We keep being asked for a small birdhouse for wrens, and I'd like one in the range for next spring: white, sold ready assembled through garden centres and by post, about 20,000 a year. Wrens and small tits should get in, house sparrows shouldn't. People will put it on a wall, post or tree with two 4 mm screws (6 mm plugs in masonry), one above the other and 50 mm apart, because that's the drilling template already printed on our cartons. They must be able to drive both screws from the front with the box shut. Once a year they clear out the whole old nest, often on a ladder, so no tools and no loose parts. One cold finger should open it, under 5 N, and it mustn't open by itself.

It lives outdoors all year in rain, sun and frost, and I want five years before anything comes apart or jams. The nest must drain and breathe. Allow 2 kg on the floor, and a 4 kg cat sitting anywhere on the roof. To suit the carton and the postage it can be at most 125 mm wide, 150 mm deep and 270 mm tall, and under 600 g. Stockists want room on the front for their own name, about 25 x 6 mm, on something that weathers well.

It has to leave us at 6 euros or less, all in. We're a mid-sized garden goods firm: sheet-metal presses and folding, a joinery shop with saws, moulders, routers and drilling jigs, welding, a spray booth and an assembly bench. Outside we can get injection moulding, die casting, turned parts, plating, powder coating, wire forms and any catalogue hardware.

**Design reasoning**

**What the wren, the owner and the cat ask**

A house sparrow needs a hole of about 32 mm. I make the entrance 28 mm, which still admits wrens and small tits.

The floor load is 2 kg, or 20 N. The cat is the worst case: 40 N at the roof's front edge, far out from the wall. The owner wants the whole cavity open, one light catch and nothing to drop.

**How big inside, how thick the boards**

| Choice | Taken | Alternative | Why it loses |
|---|---|---|---|
| Cavity | 60 x 74 mm | 100 x 100 mm | With 12 mm walls and this roof overhang it comes to 150 mm wide and 161 mm deep |
| Boards | 12 mm pine | 18 mm pine | Over 700 g |
| | | 12 mm birch plywood | About 700 g, and its edges drink water |
| Access | Side-hung front | Lift-off roof | The nest comes up a shaft 60 mm wide and at least 117 mm deep; the roof joint must also keep out rain |
| | | Drop-out floor | The catch carries the 20 N |
| Mounting | Upright batten rising above the roof | Holes through the back wall | Reached only with the box open, and they lead wall water into the nest |
| Catch | Swinging latch on a keeper screw | Plain turn-button | Nothing fixes where it rests |

The pine comes to about 860 cm³; at 0.5 g/cm³ that is 430 g. The steel cover adds 76 g and the hardware about 42 g.

**A front that opens past the roof**

The roof falls 12 degrees forward, so rain leaves away from the house wall. The front skirt is then the lowest part of the roof, at 127.9 mm above the bottom of the box. The door is 126.5 mm high and passes 1.4 mm beneath it. A fixed head rail closes the front above the door and leaves a 2 mm vent.

Two stock butt hinges sit outside the joint between door and right wall. The door covers that wall's front edge, so the wall is 13 mm shallower than the left one. The left wall runs to the front and gives the keeper solid wood.

The door shuts against the floor's front edge. That edge is skewed 1 degree, so contact is at the latch side and the gap opens to 1 mm toward the hinges. Paint or swelling there can't hold the latch side open.

**A latch that stays where it is put**

The latch turns on a screw in the door, and its notch drops over a keeper screw in the left wall, 25.7 mm away. The keeper's shank stops it from falling. Its 5 mm head overlaps the 3.7 mm notch by 0.65 mm a side and holds the door against a push from inside. Lifting the latch about 12 degrees clears the head.

A wave washer behind the eye supplies friction. The pivot screw is driven until the tab needs about 3 N; at 25 mm that is 75 N mm, against about 0.5 N mm from the latch's own weight. The latch has 1.2 mm of room both behind it and under the keeper's head, for boards that move.

**A roof without holes in its top**

A bare painted board would show end grain to the rain at both sides. I cover it with 0.5 mm galvanised steel, folded down all round. Copper would outlast it, but takes too much of the 6 euros. The nails go through the front and rear skirts only, into side grain, so nothing pierces the top. The skirts hang 1 mm below the board and drip 12.5 mm clear of the side walls.

The cover's rear edge enters a housing 5 mm deep in the batten. Water running down the batten's front face therefore lands on the cover.

**Hanging it with a cat on top**

The roof ends 166 mm up, which leaves about 100 mm of the height limit for mounting. The batten's 5 mm holes stand at 181 and 231 mm, in reach of a screwdriver from the front.

Two M4 bolts through batten and back wall take the pull, and a 25 mm screw holds the batten lower down. The bolt heads are sunk 1 mm below the batten's rear face and covered with sealant, which keeps wall water out of the nest. Thread lock keeps the nuts in place when the pine shrinks. The box tips about the batten's foot, 76 mm below the bolts:

- Pull, with 20 N at the floor's front edge as well: (40 x 117.5 + 5 x 50 + 20 x 86) / 76 = 88 N, or 44 N a bolt. Wood screws with 8 mm in the back wall would hold 3 x 8 x 2.5 = 60 N each in wet pine, which leaves little for a cat that jumps down. Each bolt bears on 97 mm² of wood through 12 mm washers. At a cautious 2 N/mm² for wet pine across the grain that carries 97 x 2 = 194 N.
- Batten at the housing, if uneven masonry leaves its foot unsupported: a 12 mm batten would have 37 x 7 mm left there, and about 7,220 N mm / 302 mm³ = 24 MPa. Clear pine breaks near 80, but only when dry; wet or knotty wood may not hold 24. The batten is therefore 18 mm thick: about 7,420 / (37 x 13² / 6) = 7 MPa. Across the bolt holes and their recesses it is about 7,160 / 827 = 9 MPa.

**Letting the wood move**

Walls, back and door all have upright grain, so near the floor body and door widen together. The roof board's grain runs from side to side, so it swells front to back with the side walls but holds the body's width at the top. There the door has to swell into the gap at its free edge. At 2 % it grows 70 x 0.02 = 1.4 mm and would bind in a 1 mm gap, so the gap is 2 mm and takes 2 / 70 = 2.9 %. Flat-sawn pine soaked through can grow about 4 %, or 2.8 mm, so the door still needs quarter-sawn boards or a wider gap. The roof board would grow 120 x 0.02 = 2.4 mm in a cover with 1 mm of play, so it must be cut shorter.

The floor's grain runs front to back, across that of the side walls. It is screwed without glue, with the screws 30 mm apart. At 2 % swelling the walls move 0.6 mm between them. Walls and door reach 6 mm below the floor, so water drips off them.

**Pieces and processes at 20,000 a year**

| Piece | Material | Process | What it asks of the shape |
|---|---|---|---|
| Side walls, back wall | Pine, white outside | Crosscut, one end at 12 degrees; jig drilled | Butt joints, one board thickness |
| Floor | Pine | Crosscut, front end 1 degree off; jig drilled | Drains of a stock drill size, 5 mm |
| Roof board | Pine | Crosscut square | Fits between the cover's bends |
| Head rail | Pine | Crosscut from bevelled strip | At least 4 mm thick |
| Batten | Pine, 18 mm | Crosscut, housing routed, drilled and counterbored | Housing under half the thickness |
| Door | Pine | Crosscut; entrance and footholds routed together | Grooves one cutter wide, 3 mm |
| Roof cover | Galvanised steel DX51D, 0.5 mm | Progressive die | Relieved corners, bend radius of one thickness |
| Badge | Same sheet | Blanked, embossed, pierced, tumbled | Shallow rim |
| Latch | Mild steel S235, 1.2 mm, zinc plated | Progressive die, tumbled | Rounded corners, wide web round the eye |

Hinges, screws, bolts, nuts, washers, nails and pins are bought in stock sizes.

**Putting it together**

1. Join back wall (glued) and floor (dry) to the left wall, then add the right wall; eight screws.
2. Glue and brad the roof board on, and glue the head rail under it.
3. Paint the outside of body, door and batten.
4. Press on the cover and nail its skirts; screw the batten over its rear edge. Hold the nuts from the open front with a box spanner, drive the bolts with thread lock, and fill their recesses with sealant.
5. Pin the badge and screw the hinges to the door, then hang the door.
6. Fit washers and latch, set the friction, and drive the keeper to a forked gauge.

**Against the brief**

| Target | Verdict |
|---|---|
| 125 x 150 x 270 mm | Met: 110 x 135.5 x 244 mm |
| Under 600 g | To be weighed: about 547 g, but only if the pine is no denser than the 0.5 g/cm³ I assume |
| Wrens and small tits in, house sparrows out | Met: 28 mm |
| Two 4 mm screws 50 mm apart, driven from the front | Met: 5 mm holes at 181 and 231 mm, above the roof's 166 mm |
| Whole nest out, no tools, no loose parts | Met: the door swings 184 degrees |
| Under 5 N, stays shut | Set to 3 N; to be tested after weathering |
| Drains and breathes | Met: four 5 mm drains, 2 mm vent |
| 2 kg on the floor | Met: at worst, in a front corner, 20 x 52 / 30 = 35 N on one 3 mm screw, or 35 / (3 x 10.6) = 1.1 N/mm² on the wall against a cautious 2 |
| 4 kg cat sitting | Bolts met by calculation: 44 N each against 194 N. Batten not shown: its 9 MPa needs a pine grade of known wet strength; batten, bolts and lower screw to be tested wet |
| Name, 25 x 6 mm | Met: 29 mm clear between the badge's pin heads, and 8 mm high inside the rim at the name's ends |
| Five years outdoors | To be tested soaked: at 2 % swelling the door grows 1.4 mm into its 2 mm gap, but at 4 % it binds, and the roof board outgrows its cover at 2 % until it is cut shorter. Rust is open too: sheet, latch, hinges and screws need a zinc thickness specified |
| 6 euros | Not costed; served by pine, one board thickness but for the batten, butt joints, stock hinges and one sheet gauge for cover and badge |

Weak spots I accept, unless a test or change is named:

- There is one coat of paint, so repainting will decide the box's life. Five years need a tougher coating, or the client's yes to repainting, not yet given.
- The hinges are the door's only opening stop; forcing it past 184 degrees levers on their screws. A separate stop must be added.
- The roof board is glued across the back wall's grain over 60 mm. Swelling of 1.2 mm can crack that joint; glue only its middle.
- The 2 mm gap at the door's free edge lets in some driven rain.
- The cover's cut edges need brushing by hand.
- A cat that jumps down onto the roof loads batten and bolts beyond this sum. A drop test has to confirm the M4 size.
- The bolts' nuts and ends stand 5 mm into the cavity, 102 mm above the floor.
- The cavity is small for a tit brood, and the entrance's lower edge is only 62 mm above the floor. This stays open: enlarge the box, or ask the client whether wrens alone will do.

Next, and all three hold up the release:

1. Drop 4 kg onto the roof of a soaked box.
2. Try the door soaked.
3. Weigh the box in the densest pine we buy, and cost it against the 6 euros.

design.py (build123d, millimetres) builds the pieces and their assembly, and ends with product, the parts list, where each made piece names the folder of its shop programs. Its other words: bodies: what moves as one, the first standing still; joins: how the copies of a body hold; joints: a tree, each at 0 in the pose drawn; after: joints that move first; holds_by: the pair that keeps a setting, or hand, or load; stops: copies that meet at the end of a range; order: each copy with the way it comes from, and how far; show: about six seconds of the product at work; stands: false if it is held, hung or bolted down; mounted: what a wall, door or bench holds; carries: the load of its use; yearly: how many are made in a year; spec: the ratings, loads, sizes and flows of such a product.

FILE: design.py
"""Wren nest box: painted pine body, galvanised roof cover, front door on two hinges with a swing latch."""
from math import cos, radians, sin, tan

from build123d import *


# Body. The front face lies at y = 0, the bottom at z = 0.
BOARD = 12
WIDTH = 84
DEPTH = 98
FRONT_HEIGHT = 132.5
SLOPE = 12  # the roof's fall to the front
WALL_X = (WIDTH - BOARD) / 2
INNER_WIDTH = WIDTH - 2 * BOARD
BACK_Y = DEPTH - BOARD
BACK_SCREW_Y, BACK_SCREW_Z = BACK_Y + BOARD / 2, (25, 115)

# Floor. It is screwed without glue, so that the walls can swell and shrink beside it.
FLOOR_Z, FLOOR_GAP = 6, 0.5  # underside, and room at the back wall
FLOOR_DEPTH = BACK_Y - FLOOR_GAP - BOARD
FLOOR_SKEW = 1  # degrees: the front edge stops the door at the latch and falls back toward the hinges
FREE_GAP = 2  # between the left wall and the door, for swelling; the floor's edge meets the door just beside it
FLOOR_Y = BOARD + FLOOR_DEPTH / 2 - FREE_GAP * tan(radians(FLOOR_SKEW))
FLOOR_SCREW_Y = (-15, 15)  # from its middle
DRAIN_D, DRAIN_PITCH = 5, (44, 52)  # in the corners, clear of the screws

# Roof, measured along the slope from the top front edge of the left wall
COVER_WIDTH, COVER_LENGTH, SKIRT = 110, 122, 13.5
COVER_FRONT = -17.5
SHEET, COVER_BEND = 0.5, 0.5  # cover and badge come from one gauge
CORNER_NOTCH = 1.2
ROOF_Y = COVER_FRONT + COVER_LENGTH / 2
ROOF_WIDTH, ROOF_LENGTH = (size - 2 * (SHEET + COVER_BEND) for size in (COVER_WIDTH, COVER_LENGTH))
NAIL_PITCH, NAIL_DROP, NAIL_HOLE = 76, 7.5, 1.5

# Batten
BATTEN_WIDTH, BATTEN_THICKNESS, BATTEN_TOP = 37, 18, 244
BATTEN_LENGTH = 200
BATTEN_BOTTOM = BATTEN_TOP - BATTEN_LENGTH
MOUNT_D, MOUNT_Z = 5, (181, 231)  # for 4 mm wall screws
HOUSING_Z, HOUSING_WIDTH, HOUSING_DEPTH = 152, 15, 5  # takes the roof's rear edge, so the batten drains onto the cover
BATTEN_SCREW_Z = 70
BATTEN_BOLTS = [(-9, 120), (9, 120)]  # x and z; they take the pull, and their nuts can be reached under the head rail

# Door
DOOR_GAP = 1  # between the door's back and the right wall
DOOR_WIDTH = WIDTH - BOARD - FREE_GAP
DOOR_HEIGHT = 126.5  # low enough to swing under the front skirt, which hides its top from above
DOOR_X = (WIDTH - DOOR_WIDTH) / 2
RIGHT_WALL_Y = BOARD + DOOR_GAP
VENT = 2  # between the door and the head rail
RAIL_LENGTH, RAIL_Z = WIDTH - BOARD, DOOR_HEIGHT + VENT  # behind the front skirt
ENTRANCE_D, ENTRANCE_Z = 28, 94
GROOVE_LENGTH, GROOVE_WIDTH, GROOVE_DEPTH = 40, 3, 1.5  # footholds for the young
GROOVE_Z, GROOVE_PITCH, GROOVES = 32, 8, 6

BADGE_LENGTH, BADGE_HEIGHT, BADGE_Z = 42, 16.5, 68
BEAD_MARGIN, BEAD_WIDTH, BEAD_RISE = 0.4, 2.2, 0.4
PIN_PITCH, PIN_HOLE = 31.5, 1.3

# Hinges
HINGE_Z = (31, 101)
HINGE_LENGTH, KNUCKLES, KNUCKLE_R, KNUCKLE_GAP = 22, 4, 1.2, 0.2
LEAF_WIDTH, LEAF_SHEET, KNUCKLE_PLAY = 10, 0.6, 0.04
LEAF_HOLE_Y, LEAF_HOLE_Z = (BOARD + DOOR_GAP) / 2, (-7, 7)
LEAF_HOLE, LEAF_SINK, HEAD_PROUD = 2.2, 3.4, 0.3
HINGE_X, HINGE_Y = WIDTH / 2 + KNUCKLE_R, BOARD + DOOR_GAP / 2
DOOR_SWING = 184  # until the screw heads of the folded hinges meet

# Latch, about its pivot
LATCH_SHEET, LATCH_BEND = 1.2, 1.2
EYE_D, EYE_HOLE, ARM_WIDTH = 7, 2.9, 4
HEAD_LEFT, HEAD_RIGHT, HEAD_TOP = -30, -19.5, 3.5
NOTCH_X, NOTCH_TOP, NOTCH_WIDTH, NOTCH_CORNER = -25.5, -2, 3.7, 1.5
LATCH_CORNER, TAB_HEIGHT = 1, 5
NOTCH_LEFT, NOTCH_RIGHT = NOTCH_X - NOTCH_WIDTH / 2, NOTCH_X + NOTCH_WIDTH / 2
LOBES = [  # x, y and radius of the corners under the head; the notch leans with the swing and flares to find the keeper
    (HEAD_LEFT, -9.8, LATCH_CORNER), (NOTCH_LEFT, -6.5, LATCH_CORNER), (NOTCH_LEFT, NOTCH_TOP, NOTCH_CORNER),
    (NOTCH_RIGHT, NOTCH_TOP, NOTCH_CORNER), (NOTCH_RIGHT + 0.5, -5.5, LATCH_CORNER), (HEAD_RIGHT, -11, 1.1),
    (HEAD_RIGHT, -ARM_WIDTH / 2, LATCH_CORNER),
]
LATCH_TILT, LATCH_LIFT, LATCH_SWING = 4.5, 25, 333  # at rest; free of the keeper; right round to the keeper
KEEPER_Z = 23.5
WASHER = (2.7, 6, 0.5)  # bore, outside and thickness of the plain and the wave washer behind the eye
WAVE_HEIGHT = 0.7  # fitted, 0.9 free; the pivot screw is driven until the tab needs about 3 N
KEEPER_PLAY = 1.2  # between the latch and the keeper's head, set with a forked gauge
LATCH_BACK = WASHER[2] + WAVE_HEIGHT
LATCH_FACE = LATCH_BACK + LATCH_SHEET

# Bought fasteners: diameter, length, head diameter, head height. Nails and pins are driven without pilot holes.
LATCH_SCREW = (2.5, 12, 5, 2)  # DIN 7996
LATCH_SHANK = 3  # plain under the head
COVER_NAIL = (1.4, 12, 2.6, 0.8)
BADGE_PIN = (1.2, 8, 2.4, 0.7)
BRAD = (1.2, 30, 2, 0.6)
HINGE_SCREW = (2, 8)
BODY_SCREW, BATTEN_SCREW = (3, 30), (3, 25)
BATTEN_BOLT = (4, 30, 7, 4)  # ISO 4762
BATTEN_NUT = (BATTEN_BOLT[0], 7, 3.2)  # ISO 4032: thread, width across flats, height
LARGE_WASHER = (4.3, 12, 1)  # ISO 7093, under the bolts' heads and nuts
BOLT_HOLE, BOLT_RECESS = 4.5, (13, 6)  # the recess sinks head and washer into the batten, under sealant
BOLT_SEAT = DEPTH + BATTEN_THICKNESS - BOLT_RECESS[1]
SCREW_HOLE, HEAD_SUNK = 3.2, 1  # the batten's screw is sunk to reach further into the back wall
BODY_SINK, BATTEN_SINK = 2 * BODY_SCREW[0], 2 * (BATTEN_SCREW[0] + HEAD_SUNK)
ROOF_BRAD_Y = (26, 53, 80)
# Pilot holes, diameter and depth
HINGE_PILOT, LATCH_PILOT, BATTEN_PILOT, BODY_PILOT = (1.3, 8), (1.7, 10), (2, 8.5), (2, 18.5)

# The keeper stands in the middle of the left wall's edge, and the top of the notch rests on its shank.
SEAT_Y = NOTCH_TOP - LATCH_SCREW[0] / 2
PIVOT_X = -WALL_X - NOTCH_X * cos(radians(LATCH_TILT)) - SEAT_Y * sin(radians(LATCH_TILT))
PIVOT_Z = KEEPER_Z + NOTCH_X * sin(radians(LATCH_TILT)) - SEAT_Y * cos(radians(LATCH_TILT))
HINGE_SCREW_Z = [z + dz for z in HINGE_Z for dz in LEAF_HOLE_Z]
BODY_SCREWS = [(FLOOR_Y + y, FLOOR_Z + BOARD / 2) for y in FLOOR_SCREW_Y] + [(BACK_SCREW_Y, z) for z in BACK_SCREW_Z]

ON_FLOOR = (Align.CENTER, Align.CENTER, Align.MIN)
HANGING = (Align.CENTER, Align.CENTER, Align.MAX)
FROM_FRONT = (Align.CENTER, Align.MIN, Align.MIN)
FACE_FRONT, FACE_BACK = Rot(90, 0, 0), Rot(-90, 0, 0)
FACE_SIDE = {-1: Rot(0, -90, 0), 1: Rot(0, 90, 0)}


def wall_height(y):
    return FRONT_HEIGHT + y * tan(radians(SLOPE))


def wall_profile(front, rear=DEPTH, foot=0):
    return [(front, foot), (rear, foot), (rear, wall_height(rear)), (front, wall_height(front))]


def side_wall(front, side):
    """A side wall with the holes for the screws into floor and back wall."""
    with BuildPart() as wall:
        with BuildSketch(Plane.YZ):
            Polygon(*wall_profile(front), align=None)
        extrude(amount=BOARD / 2, both=True)
        with Locations(*[Pos(side * BOARD / 2, y, z) * FACE_SIDE[side] for y, z in BODY_SCREWS]):
            CounterSinkHole(SCREW_HOLE / 2, BODY_SINK / 2, counter_sink_angle=90)
    return wall.part


def make_left_wall():
    with BuildPart() as wall:
        add(side_wall(0, -1))
        with Locations(Pos(0, 0, KEEPER_Z) * FACE_FRONT):
            Hole(LATCH_PILOT[0] / 2, LATCH_PILOT[1])
    return wall.part


def make_right_wall():
    with BuildPart() as wall:
        add(side_wall(RIGHT_WALL_Y, 1))
        with Locations(*[Pos(BOARD / 2, HINGE_Y + LEAF_HOLE_Y, z) * FACE_SIDE[1] for z in HINGE_SCREW_Z]):
            Hole(HINGE_PILOT[0] / 2, HINGE_PILOT[1])
    return wall.part


def make_back_wall():
    with BuildPart() as wall:
        with BuildSketch(Plane.YZ):
            Polygon(*wall_profile(BACK_Y), align=None)
        extrude(amount=INNER_WIDTH / 2, both=True)
        with Locations(*[Pos(side * INNER_WIDTH / 2, BACK_SCREW_Y, z) * FACE_SIDE[side] for side in (-1, 1) for z in BACK_SCREW_Z]):
            Hole(BODY_PILOT[0] / 2, BODY_PILOT[1])
        with Locations(Pos(0, DEPTH, BATTEN_SCREW_Z) * FACE_BACK):
            Hole(BATTEN_PILOT[0] / 2, BATTEN_PILOT[1])
        with Locations(*[Pos(x, DEPTH, z) * FACE_BACK for x, z in BATTEN_BOLTS]):
            Hole(BOLT_HOLE / 2)
    return wall.part


def make_floor():
    x, y = INNER_WIDTH / 2, FLOOR_DEPTH / 2
    with BuildPart() as floor:
        with BuildSketch():
            Polygon((-x, -y), (x, INNER_WIDTH * tan(radians(FLOOR_SKEW)) - y), (x, y), (-x, y), align=None)
        extrude(amount=BOARD)
        with GridLocations(*DRAIN_PITCH, 2, 2):
            Hole(DRAIN_D / 2)
        with Locations(*[Pos(side * x, at, BOARD / 2) * FACE_SIDE[side] for side in (-1, 1) for at in FLOOR_SCREW_Y]):
            Hole(BODY_PILOT[0] / 2, BODY_PILOT[1])
    return floor.part


def make_roof_board():
    """Its grain runs from side to side, so it swells and shrinks with the side walls."""
    with BuildPart() as roof:
        Box(ROOF_WIDTH, ROOF_LENGTH, BOARD, align=ON_FLOOR)
    return roof.part


def make_head_rail():
    """A bevelled strip that closes the front between the door and the roof."""
    with BuildPart() as rail:
        with BuildSketch(Plane.YZ):
            Polygon(*wall_profile(0, BOARD, RAIL_Z), align=None)
        extrude(amount=RAIL_LENGTH / 2, both=True)
    return rail.part


def cover_nail_places():
    ends = [(-COVER_LENGTH / 2, FACE_FRONT), (COVER_LENGTH / 2, FACE_BACK)]
    return [Pos(side * NAIL_PITCH / 2, y, SHEET - NAIL_DROP) * face for y, face in ends for side in (-1, 1)]


def make_roof_cover():
    """Skirts are folded down on all four sides; the underside of the top lies at z = 0."""
    with BuildPart() as cover:
        with Locations((0, 0, SHEET)):
            Box(COVER_WIDTH, COVER_LENGTH, SKIRT, align=HANGING)
        fillet(cover.edges().group_by(Axis.Z)[-1], COVER_BEND + SHEET)
        offset(amount=-SHEET, openings=cover.faces().sort_by(Axis.Z)[0])
        # The bends are relieved at the corners, and the front and rear skirts cover the ends of the side skirts.
        with BuildSketch(*[Plane.YZ.offset(side * COVER_WIDTH / 2) for side in (-1, 1)]):
            with Locations((CORNER_NOTCH - COVER_LENGTH / 2, SHEET)):
                Rectangle(CORNER_NOTCH, CORNER_NOTCH, align=Align.MAX)
                Rectangle(CORNER_NOTCH - SHEET, SKIRT, align=Align.MAX)
            mirror(about=Plane.YZ)
        extrude(amount=CORNER_NOTCH, both=True, mode=Mode.SUBTRACT)
        with Locations(*cover_nail_places()):
            Hole(NAIL_HOLE / 2, SHEET)
    return cover.part


def make_batten():
    with BuildPart() as batten:
        with Locations((0, 0, BATTEN_BOTTOM)):
            Box(BATTEN_WIDTH, BATTEN_THICKNESS, BATTEN_LENGTH, align=FROM_FRONT)
        with Locations((0, 0, HOUSING_Z)):
            Box(BATTEN_WIDTH, HOUSING_DEPTH, HOUSING_WIDTH, align=FROM_FRONT, mode=Mode.SUBTRACT)
        with Locations(*[Pos(0, BATTEN_THICKNESS, z) * FACE_BACK for z in MOUNT_Z]):
            Hole(MOUNT_D / 2)
        with Locations(Pos(0, BATTEN_THICKNESS, BATTEN_SCREW_Z) * FACE_BACK):
            CounterSinkHole(SCREW_HOLE / 2, BATTEN_SINK / 2, counter_sink_angle=90)
        with Locations(*[Pos(x, BATTEN_THICKNESS, z) * FACE_BACK for x, z in BATTEN_BOLTS]):
            CounterBoreHole(BOLT_HOLE / 2, BOLT_RECESS[0] / 2, BOLT_RECESS[1])
    return batten.part


def make_door():
    with BuildPart() as door:
        Box(DOOR_WIDTH, BOARD, DOOR_HEIGHT, align=FROM_FRONT)
        with Locations(Pos(0, 0, ENTRANCE_Z) * FACE_FRONT):
            Hole(ENTRANCE_D / 2)
        with BuildSketch(Plane.XZ.offset(-BOARD)):
            with Locations(*[(0, GROOVE_Z + i * GROOVE_PITCH) for i in range(GROOVES)]):
                SlotCenterToCenter(GROOVE_LENGTH, GROOVE_WIDTH)
        extrude(amount=GROOVE_DEPTH, mode=Mode.SUBTRACT)
        with Locations(Pos(PIVOT_X - DOOR_X, 0, PIVOT_Z) * FACE_FRONT):
            Hole(LATCH_PILOT[0] / 2, LATCH_PILOT[1])
        with Locations(*[Pos(DOOR_WIDTH / 2, HINGE_Y - LEAF_HOLE_Y, z) * FACE_SIDE[1] for z in HINGE_SCREW_Z]):
            Hole(HINGE_PILOT[0] / 2, HINGE_PILOT[1])
    return door.part


def badge_bead(lift):
    """The solid ring under the badge's raised rim, with its foot at z = lift."""
    with BuildPart() as bead:
        inset = BEAD_MARGIN + BEAD_WIDTH / 2
        with BuildSketch(Plane.XY.offset(lift), mode=Mode.PRIVATE) as oval:
            Ellipse(BADGE_LENGTH / 2 - inset, BADGE_HEIGHT / 2 - inset)
        with BuildSketch(Plane.XZ):
            with BuildLine():
                x = BADGE_LENGTH / 2 - inset
                crown = ThreePointArc((x - BEAD_WIDTH / 2, lift), (x, lift + BEAD_RISE), (x + BEAD_WIDTH / 2, lift))
                Line(crown @ 1, crown @ 0)
            make_face()
        sweep(path=oval.sketch.wire(), is_frenet=True)
    return bead.part


def make_badge():
    with BuildPart() as badge:
        with BuildSketch():
            Ellipse(BADGE_LENGTH / 2, BADGE_HEIGHT / 2)
        extrude(amount=SHEET)
        add(badge_bead(SHEET))
        add(badge_bead(0), mode=Mode.SUBTRACT)
        with GridLocations(PIN_PITCH, 0, 2, 1):
            Hole(PIN_HOLE / 2)
    return badge.part


def make_latch():
    """An arm with an eye and a notched head; the finger tab is bent up along the top of the head."""
    corners = [(HEAD_LEFT, HEAD_TOP, 0), *LOBES, (0, -ARM_WIDTH / 2, 0), (0, ARM_WIDTH / 2, 0),
               (HEAD_RIGHT, ARM_WIDTH / 2, LATCH_CORNER), (HEAD_RIGHT, HEAD_TOP, 0)]
    with BuildPart() as latch:
        with BuildSketch():
            with BuildLine():
                FilletPolyline(*[(x, y) for x, y, _ in corners], radius=[r for _, _, r in corners], close=True)
            make_face()
            Circle(EYE_D / 2)
            Circle(EYE_HOLE / 2, mode=Mode.SUBTRACT)
        extrude(amount=LATCH_SHEET)
        revolve(latch.faces().sort_by(Axis.Y)[-1], Axis((0, HEAD_TOP, LATCH_SHEET + LATCH_BEND), (1, 0, 0)), 90)
        extrude(latch.faces().sort_by(Axis.Z)[-1], amount=TAB_HEIGHT - LATCH_SHEET - LATCH_BEND)
        fillet(latch.edges().filter_by(Axis.Y).group_by(Axis.Z)[-1], LATCH_CORNER)
    return latch.part


def make_hinge_leaf(side):
    """Half of a stock butt hinge: side 1 is the wall leaf with the pin, side -1 the door leaf."""
    pitch, pin_r = HINGE_LENGTH / KNUCKLES, KNUCKLE_R - LEAF_SHEET
    knuckle_z = [side * (pitch * (2 * i + 0.5) - HINGE_LENGTH / 2) for i in range(KNUCKLES // 2)]
    with BuildPart() as leaf:
        with Locations((LEAF_SHEET / 2 - KNUCKLE_R, side * (LEAF_WIDTH + KNUCKLE_R) / 2, 0)):
            Box(LEAF_SHEET, LEAF_WIDTH - KNUCKLE_R, HINGE_LENGTH - KNUCKLE_GAP)
        with Locations(*[(0, 0, z) for z in knuckle_z]):
            Cylinder(KNUCKLE_R, pitch - KNUCKLE_GAP)
            with Locations((LEAF_SHEET / 2 - KNUCKLE_R, side * KNUCKLE_R / 2, 0)):
                Box(LEAF_SHEET, KNUCKLE_R, pitch - KNUCKLE_GAP)
        with Locations(*[Pos(LEAF_SHEET - KNUCKLE_R, side * LEAF_HOLE_Y, z) * FACE_SIDE[1] for z in LEAF_HOLE_Z]):
            CounterSinkHole(LEAF_HOLE / 2, LEAF_SINK / 2, counter_sink_angle=90)
        if side == 1:
            Cylinder(pin_r, HINGE_LENGTH)
            with Locations((0, 0, HINGE_LENGTH / 2)):
                Sphere(KNUCKLE_R - KNUCKLE_GAP, arc_size1=0, align=ON_FLOOR)
        else:
            Cylinder(pin_r + KNUCKLE_PLAY, HINGE_LENGTH, mode=Mode.SUBTRACT)
    return leaf.part


def make_round_head(d, length, head_d, head_h):
    """A nail or screw with a domed head; the underside of the head lies at z = 0."""
    with BuildPart() as nail:
        with BuildSketch(Plane.XZ):
            with BuildLine():
                Polyline((0, head_h), (0, -length), (d / 2, 1.5 * d - length), (d / 2, 0), (head_d / 2, 0))
                TangentArc((0, head_h), (head_d / 2, 0), tangent=(1, 0))
            make_face()
        revolve(axis=Axis.Z)
    return nail.part


def make_latch_screw():
    d, _, _, head_h = LATCH_SCREW
    with BuildPart() as screw:
        add(make_round_head(*LATCH_SCREW))
        with BuildSketch(Plane.XZ):
            Polygon((-0.6 * d, head_h), (-0.2 * d, 0.2 * head_h), (0.2 * d, 0.2 * head_h), (0.6 * d, head_h), align=None)
        wing = extrude(amount=0.12 * d, both=True, mode=Mode.PRIVATE)
        with PolarLocations(0, 2, angular_range=180):
            add(wing, mode=Mode.SUBTRACT)
    return screw.part


def make_flush_head(d, length, head_d, head_h):
    """A brad or a countersunk wood screw; the top of its head lies at z = 0."""
    with BuildPart() as fastener:
        with BuildSketch(Plane.XZ):
            Polygon((0, 0), (0, -length), (d / 2, 1.2 * d - length), (d / 2, -head_h), (head_d / 2, 0), align=None)
        revolve(axis=Axis.Z)
    return fastener.part


def make_wood_screw(d, length):
    return make_flush_head(d, length, 2 * d, d / 2)


def make_washer(bore, outside, thickness):
    with BuildPart() as washer:
        Cylinder(outside / 2, thickness, align=ON_FLOOR)
        Hole(bore / 2)
    return washer.part


def make_batten_bolt():
    """A socket head cap screw; the underside of the head lies at z = 0."""
    d, length, head_d, head_h = BATTEN_BOLT
    with BuildPart() as bolt:
        Cylinder(head_d / 2, head_h, align=ON_FLOOR)
        with BuildSketch(Plane.XY.offset(head_h / 2)):
            RegularPolygon(0.375 * d, 6, major_radius=False)
        extrude(amount=head_h / 2, mode=Mode.SUBTRACT)
        Cylinder(d / 2, length, align=HANGING)
    return bolt.part


def make_batten_nut():
    bore, flats, height = BATTEN_NUT
    with BuildPart() as nut:
        with BuildSketch():
            RegularPolygon(flats / 2, 6, major_radius=False)
            Circle(bore / 2, mode=Mode.SUBTRACT)
        extrude(amount=height)
    return nut.part

if __name__ == "__main__":
    slope = Pos(0, 0, FRONT_HEIGHT) * Rot(SLOPE, 0, 0)
    cover = slope * Pos(0, ROOF_Y, BOARD)
    badge = Pos(DOOR_X, 0, BADGE_Z) * FACE_FRONT
    pivot = Pos(PIVOT_X, 0, PIVOT_Z) * FACE_FRONT
    hinges = [Pos(HINGE_X, HINGE_Y, z) for z in HINGE_Z]
    hinge_screw_x = WIDTH / 2 + LEAF_SHEET + HEAD_PROUD
    wall_leaf, door_leaf, washer = make_hinge_leaf(1), make_hinge_leaf(-1), make_washer(*WASHER)
    brad, nail, pin = make_flush_head(*BRAD), make_round_head(*COVER_NAIL), make_round_head(*BADGE_PIN)
    hinge_screw, latch_screw = make_wood_screw(*HINGE_SCREW), make_latch_screw()
    batten_screw, body_screw = make_wood_screw(*BATTEN_SCREW), make_wood_screw(*BODY_SCREW)
    batten_bolt, batten_nut, large_washer = make_batten_bolt(), make_batten_nut(), make_washer(*LARGE_WASHER)

    assembly = Compound(children=[
        Pos(-WALL_X, 0, 0) * make_left_wall(),  # Left wall-1
        Pos(WALL_X, 0, 0) * make_right_wall(),  # Right wall-1
        Pos(0, 0, 0) * make_back_wall(),  # Back wall-1
        Pos(0, FLOOR_Y, FLOOR_Z) * make_floor(),  # Floor-1
        slope * Pos(0, ROOF_Y, 0) * make_roof_board(),  # Roof board-1
        Pos((WIDTH - RAIL_LENGTH) / 2, 0, 0) * make_head_rail(),  # Head rail-1
        cover * make_roof_cover(),  # Roof cover-1
        Pos(0, DEPTH, 0) * make_batten(),  # Batten-1
        Pos(DOOR_X, 0, 0) * make_door(),  # Door-1
        badge * make_badge(),  # Badge-1
        pivot * washer,  # Washer-1
        pivot * Pos(0, 0, LATCH_BACK - WASHER[2]) * washer,  # Wave washer-1
        pivot * Pos(0, 0, LATCH_BACK) * Rot(0, 0, -LATCH_TILT) * make_latch(),  # Latch-1
        pivot * Pos(0, 0, LATCH_FACE) * latch_screw,  # Latch screw-1
        Pos(-WALL_X, -LATCH_FACE - KEEPER_PLAY, KEEPER_Z) * FACE_FRONT * latch_screw,  # Latch screw-2
        *[place * wall_leaf for place in hinges],  # Hinge wall leaf
        *[place * door_leaf for place in hinges],  # Hinge door leaf
        *[Pos(hinge_screw_x, HINGE_Y + side * LEAF_HOLE_Y, z) * FACE_SIDE[1] * hinge_screw for side in (-1, 1) for z in HINGE_SCREW_Z],  # Hinge screw
        Pos(0, DEPTH + BATTEN_THICKNESS - HEAD_SUNK, BATTEN_SCREW_Z) * FACE_BACK * batten_screw,  # Batten screw-1
        *[Pos(x, y, z) * face * large_washer for y, face in ((BOLT_SEAT, FACE_BACK), (BACK_Y, FACE_FRONT)) for x, z in BATTEN_BOLTS],  # Large washer
        *[Pos(x, BACK_Y - LARGE_WASHER[2], z) * FACE_FRONT * batten_nut for x, z in BATTEN_BOLTS],  # Batten nut
        *[Pos(x, BOLT_SEAT + LARGE_WASHER[2], z) * FACE_BACK * batten_bolt for x, z in BATTEN_BOLTS],  # Batten bolt
        *[Pos(side * WIDTH / 2, y, z) * FACE_SIDE[side] * body_screw for side in (-1, 1) for y, z in BODY_SCREWS],  # Body screw
        *[slope * Pos(side * WALL_X, y, BOARD) * brad for side in (-1, 1) for y in ROOF_BRAD_Y],  # Brad
        *[cover * place * nail for place in cover_nail_places()],  # Cover nail
        *[badge * Pos(side * PIN_PITCH / 2, 0, SHEET) * pin for side in (-1, 1)],  # Badge pin
    ])


def copies(name, first, last):
    return [f"{name}-{i}" for i in range(first, last + 1)]


def put(names, way, travel=40):
    return {"put": names, "from": way, "travel": travel}


LEFT, RIGHT, FRONT, REAR = [-1, 0, 0], [1, 0, 0], [0, -1, 0], [0, 1, 0]
ROOF_UP = [0, -sin(radians(SLOPE)), cos(radians(SLOPE))]
ROOF_AHEAD = [0, -cos(radians(SLOPE)), -sin(radians(SLOPE))]
ROOF_BEHIND = [-part for part in ROOF_AHEAD]
PAINTED = {"material": "pine", "finish": "white paint"}  # on the outside only, the cavity stays bare wood
GALVANISED = {"material": "galvanised steel DX51D", "finish": "zinc steel"}
PLATED = {"material": "steel", "finish": "zinc steel"}
HINGE = {"bought": f"butt hinge {HINGE_LENGTH} x {2 * LEAF_WIDTH}, zinc plated", **PLATED}

product = {
    "name": "Wren nest box for the garden",
    "yearly": 20000,

    "pieces": {
        "Left wall": {"folder": "left_wall", **PAINTED},
        "Right wall": {"folder": "right_wall", **PAINTED},
        "Back wall": {"folder": "back_wall", **PAINTED},
        "Floor": {"folder": "floor", **PAINTED},
        "Roof board": {"folder": "roof_board", **PAINTED},
        "Head rail": {"folder": "head_rail", **PAINTED},
        "Batten": {"folder": "batten", **PAINTED},
        "Door": {"folder": "door", **PAINTED},
        "Roof cover": {"folder": "roof_cover", **GALVANISED},
        "Badge": {"folder": "badge", **GALVANISED},
        "Latch": {"folder": "latch", "material": "mild steel S235", "finish": "zinc steel"},
        "Hinge wall leaf": HINGE,
        "Hinge door leaf": HINGE,
        "Hinge screw": {"bought": "WOOD {}x{}".format(*HINGE_SCREW), "finish": "zinc steel"},
        "Batten screw": {"bought": "WOOD {}x{}".format(*BATTEN_SCREW), "finish": "zinc steel"},
        "Batten bolt": {"bought": "ISO4762 M{}x{}".format(*BATTEN_BOLT), **PLATED},
        "Batten nut": {"bought": f"ISO4032 M{BATTEN_BOLT[0]}", **PLATED},
        "Large washer": {"bought": f"large washer ISO 7093 M{BATTEN_BOLT[0]}, zinc plated", **PLATED},
        "Body screw": {"bought": "WOOD {}x{}".format(*BODY_SCREW), "finish": "zinc steel"},
        "Washer": {"bought": f"ISO7089 M{LATCH_SCREW[0]}", "finish": "zinc steel"},
        "Wave washer": {"bought": f"DIN137 M{LATCH_SCREW[0]}", "finish": "zinc steel"},
        "Latch screw": {"bought": "round head wood screw DIN 7996 {} x {}, zinc plated".format(*LATCH_SCREW), **PLATED,
                        "threads": [{"male": True, "d": LATCH_SCREW[0], "pitch": -1.1, "from": [0, 0, -LATCH_SHANK], "to": [0, 0, -LATCH_SCREW[1]]}]},
        "Brad": {"bought": "galvanised brad nail {} x {}".format(*BRAD), **PLATED},
        "Cover nail": {"bought": "galvanised round head nail {} x {}".format(*COVER_NAIL), **PLATED},
        "Badge pin": {"bought": "galvanised round head nail {} x {}".format(*BADGE_PIN), **PLATED},
    },
    "bodies": {
        "box": ["Left wall-1"],
        "door": ["Door-1", "Badge-1", "Washer-1", "Wave washer-1", "Latch screw-1",
                 *copies("Badge pin", 1, 2), *copies("Hinge door leaf", 1, 2), *copies("Hinge screw", 1, 4)],
        "latch": ["Latch-1"],
    },
    # Waterproof wood glue on bare faces, before the paint. The batten goes on over paint and cover, with a screw and two bolts alone.
    "joins": [[board, wall, "glue"] for board in ("Back wall-1", "Roof board-1") for wall in ("Left wall-1", "Right wall-1")]
    + [["Roof board-1", "Back wall-1", "glue"], ["Head rail-1", "Roof board-1", "glue"]]
    # Thread lock between nuts and bolts
    + [[f"Batten nut-{i}", f"Batten bolt-{i}", "glue"] for i in (1, 2)],
    "joints": [
        {"name": "door", "type": "hinge", "on": "box", "moves": "door", "at": [HINGE_X, HINGE_Y, HINGE_Z[0]], "axis": [0, 0, 1],
         "range": [0, DOOR_SWING], "after": {"latch": LATCH_LIFT}},
        # The wave washer keeps the latch where it is put. The range is that with the door shut; with it open the latch turns all round
        {"name": "latch", "type": "hinge", "on": "door", "moves": "latch", "at": [PIVOT_X, 0, PIVOT_Z], "axis": [0, 1, 0],
         "range": [0, LATCH_SWING], "holds_by": ["Wave washer-1", "Latch-1"]},
    ],
    "stops": [
        {"joint": "door", "at": 0, "between": ["Door-1", "Floor-1"]},
        {"joint": "door", "at": DOOR_SWING, "between": ["Hinge screw-1", "Hinge screw-5"]},
        {"joint": "latch", "at": 0, "between": ["Latch-1", "Latch screw-2"]},
        {"joint": "latch", "at": LATCH_SWING, "between": ["Latch-1", "Latch screw-2"]},
    ],
    "order": [
        {"put": ["Left wall-1"]},
        put(["Back wall-1"], RIGHT),
        put(["Floor-1"], RIGHT, 80),
        put(copies("Body screw", 1, 4), LEFT),
        put(["Right wall-1"], RIGHT),
        put(copies("Body screw", 5, 8), RIGHT),
        put(["Roof board-1"], ROOF_UP),
        put(copies("Brad", 1, 6), ROOF_UP),
        put(["Head rail-1"], [0, 0, -1]),
        # Body, batten and door are painted at this point, before any sheet metal goes on; the paint is listed with each board
        put(["Roof cover-1"], ROOF_UP),
        put(copies("Cover nail", 1, 2), ROOF_AHEAD),
        put(copies("Cover nail", 3, 4), ROOF_BEHIND),
        put(["Batten-1"], REAR),
        put(["Batten screw-1"], REAR),
        put(copies("Large washer", 1, 2), REAR),
        # A box spanner holds the nuts from the open front while the bolts are driven
        put(copies("Large washer", 3, 4), FRONT, 110),
        put(copies("Batten nut", 1, 2), FRONT, 110),
        put(copies("Batten bolt", 1, 2), REAR),
        {"group": "door", "steps": [
            {"put": ["Door-1"]},
            put(["Badge-1"], FRONT),
            put(copies("Badge pin", 1, 2), FRONT),
            put(["Hinge door leaf-1", "Hinge wall leaf-1"], RIGHT),
            put(["Hinge door leaf-2", "Hinge wall leaf-2"], RIGHT),
            put(copies("Hinge screw", 1, 4), RIGHT),
        ]},
        put(["@door"], FRONT, 60),
        put(copies("Hinge screw", 5, 8), RIGHT),
        put(["Washer-1"], FRONT),
        put(["Wave washer-1"], FRONT),
        put(["Latch-1"], FRONT),
        put(copies("Latch screw", 1, 2), FRONT),
    ],
    "show": [
        {"move": {"latch": 35}, "seconds": 0.8},
        {"move": {"door": 120}, "seconds": 2.2},
        {"move": {"door": 0}, "seconds": 2.2},
        {"move": {"latch": 0}, "seconds": 0.8},
    ],
    "carries": [{"on": ["Floor-1"], "newtons": 20}],
    "stands": False,
    "mounted": ["Batten-1"],  # on two wall screws, which the owner supplies
    "spec": {"size": [110, 136, 240], "use": "outdoor", "mates": [["Batten-1", "holes 50"]]},
}
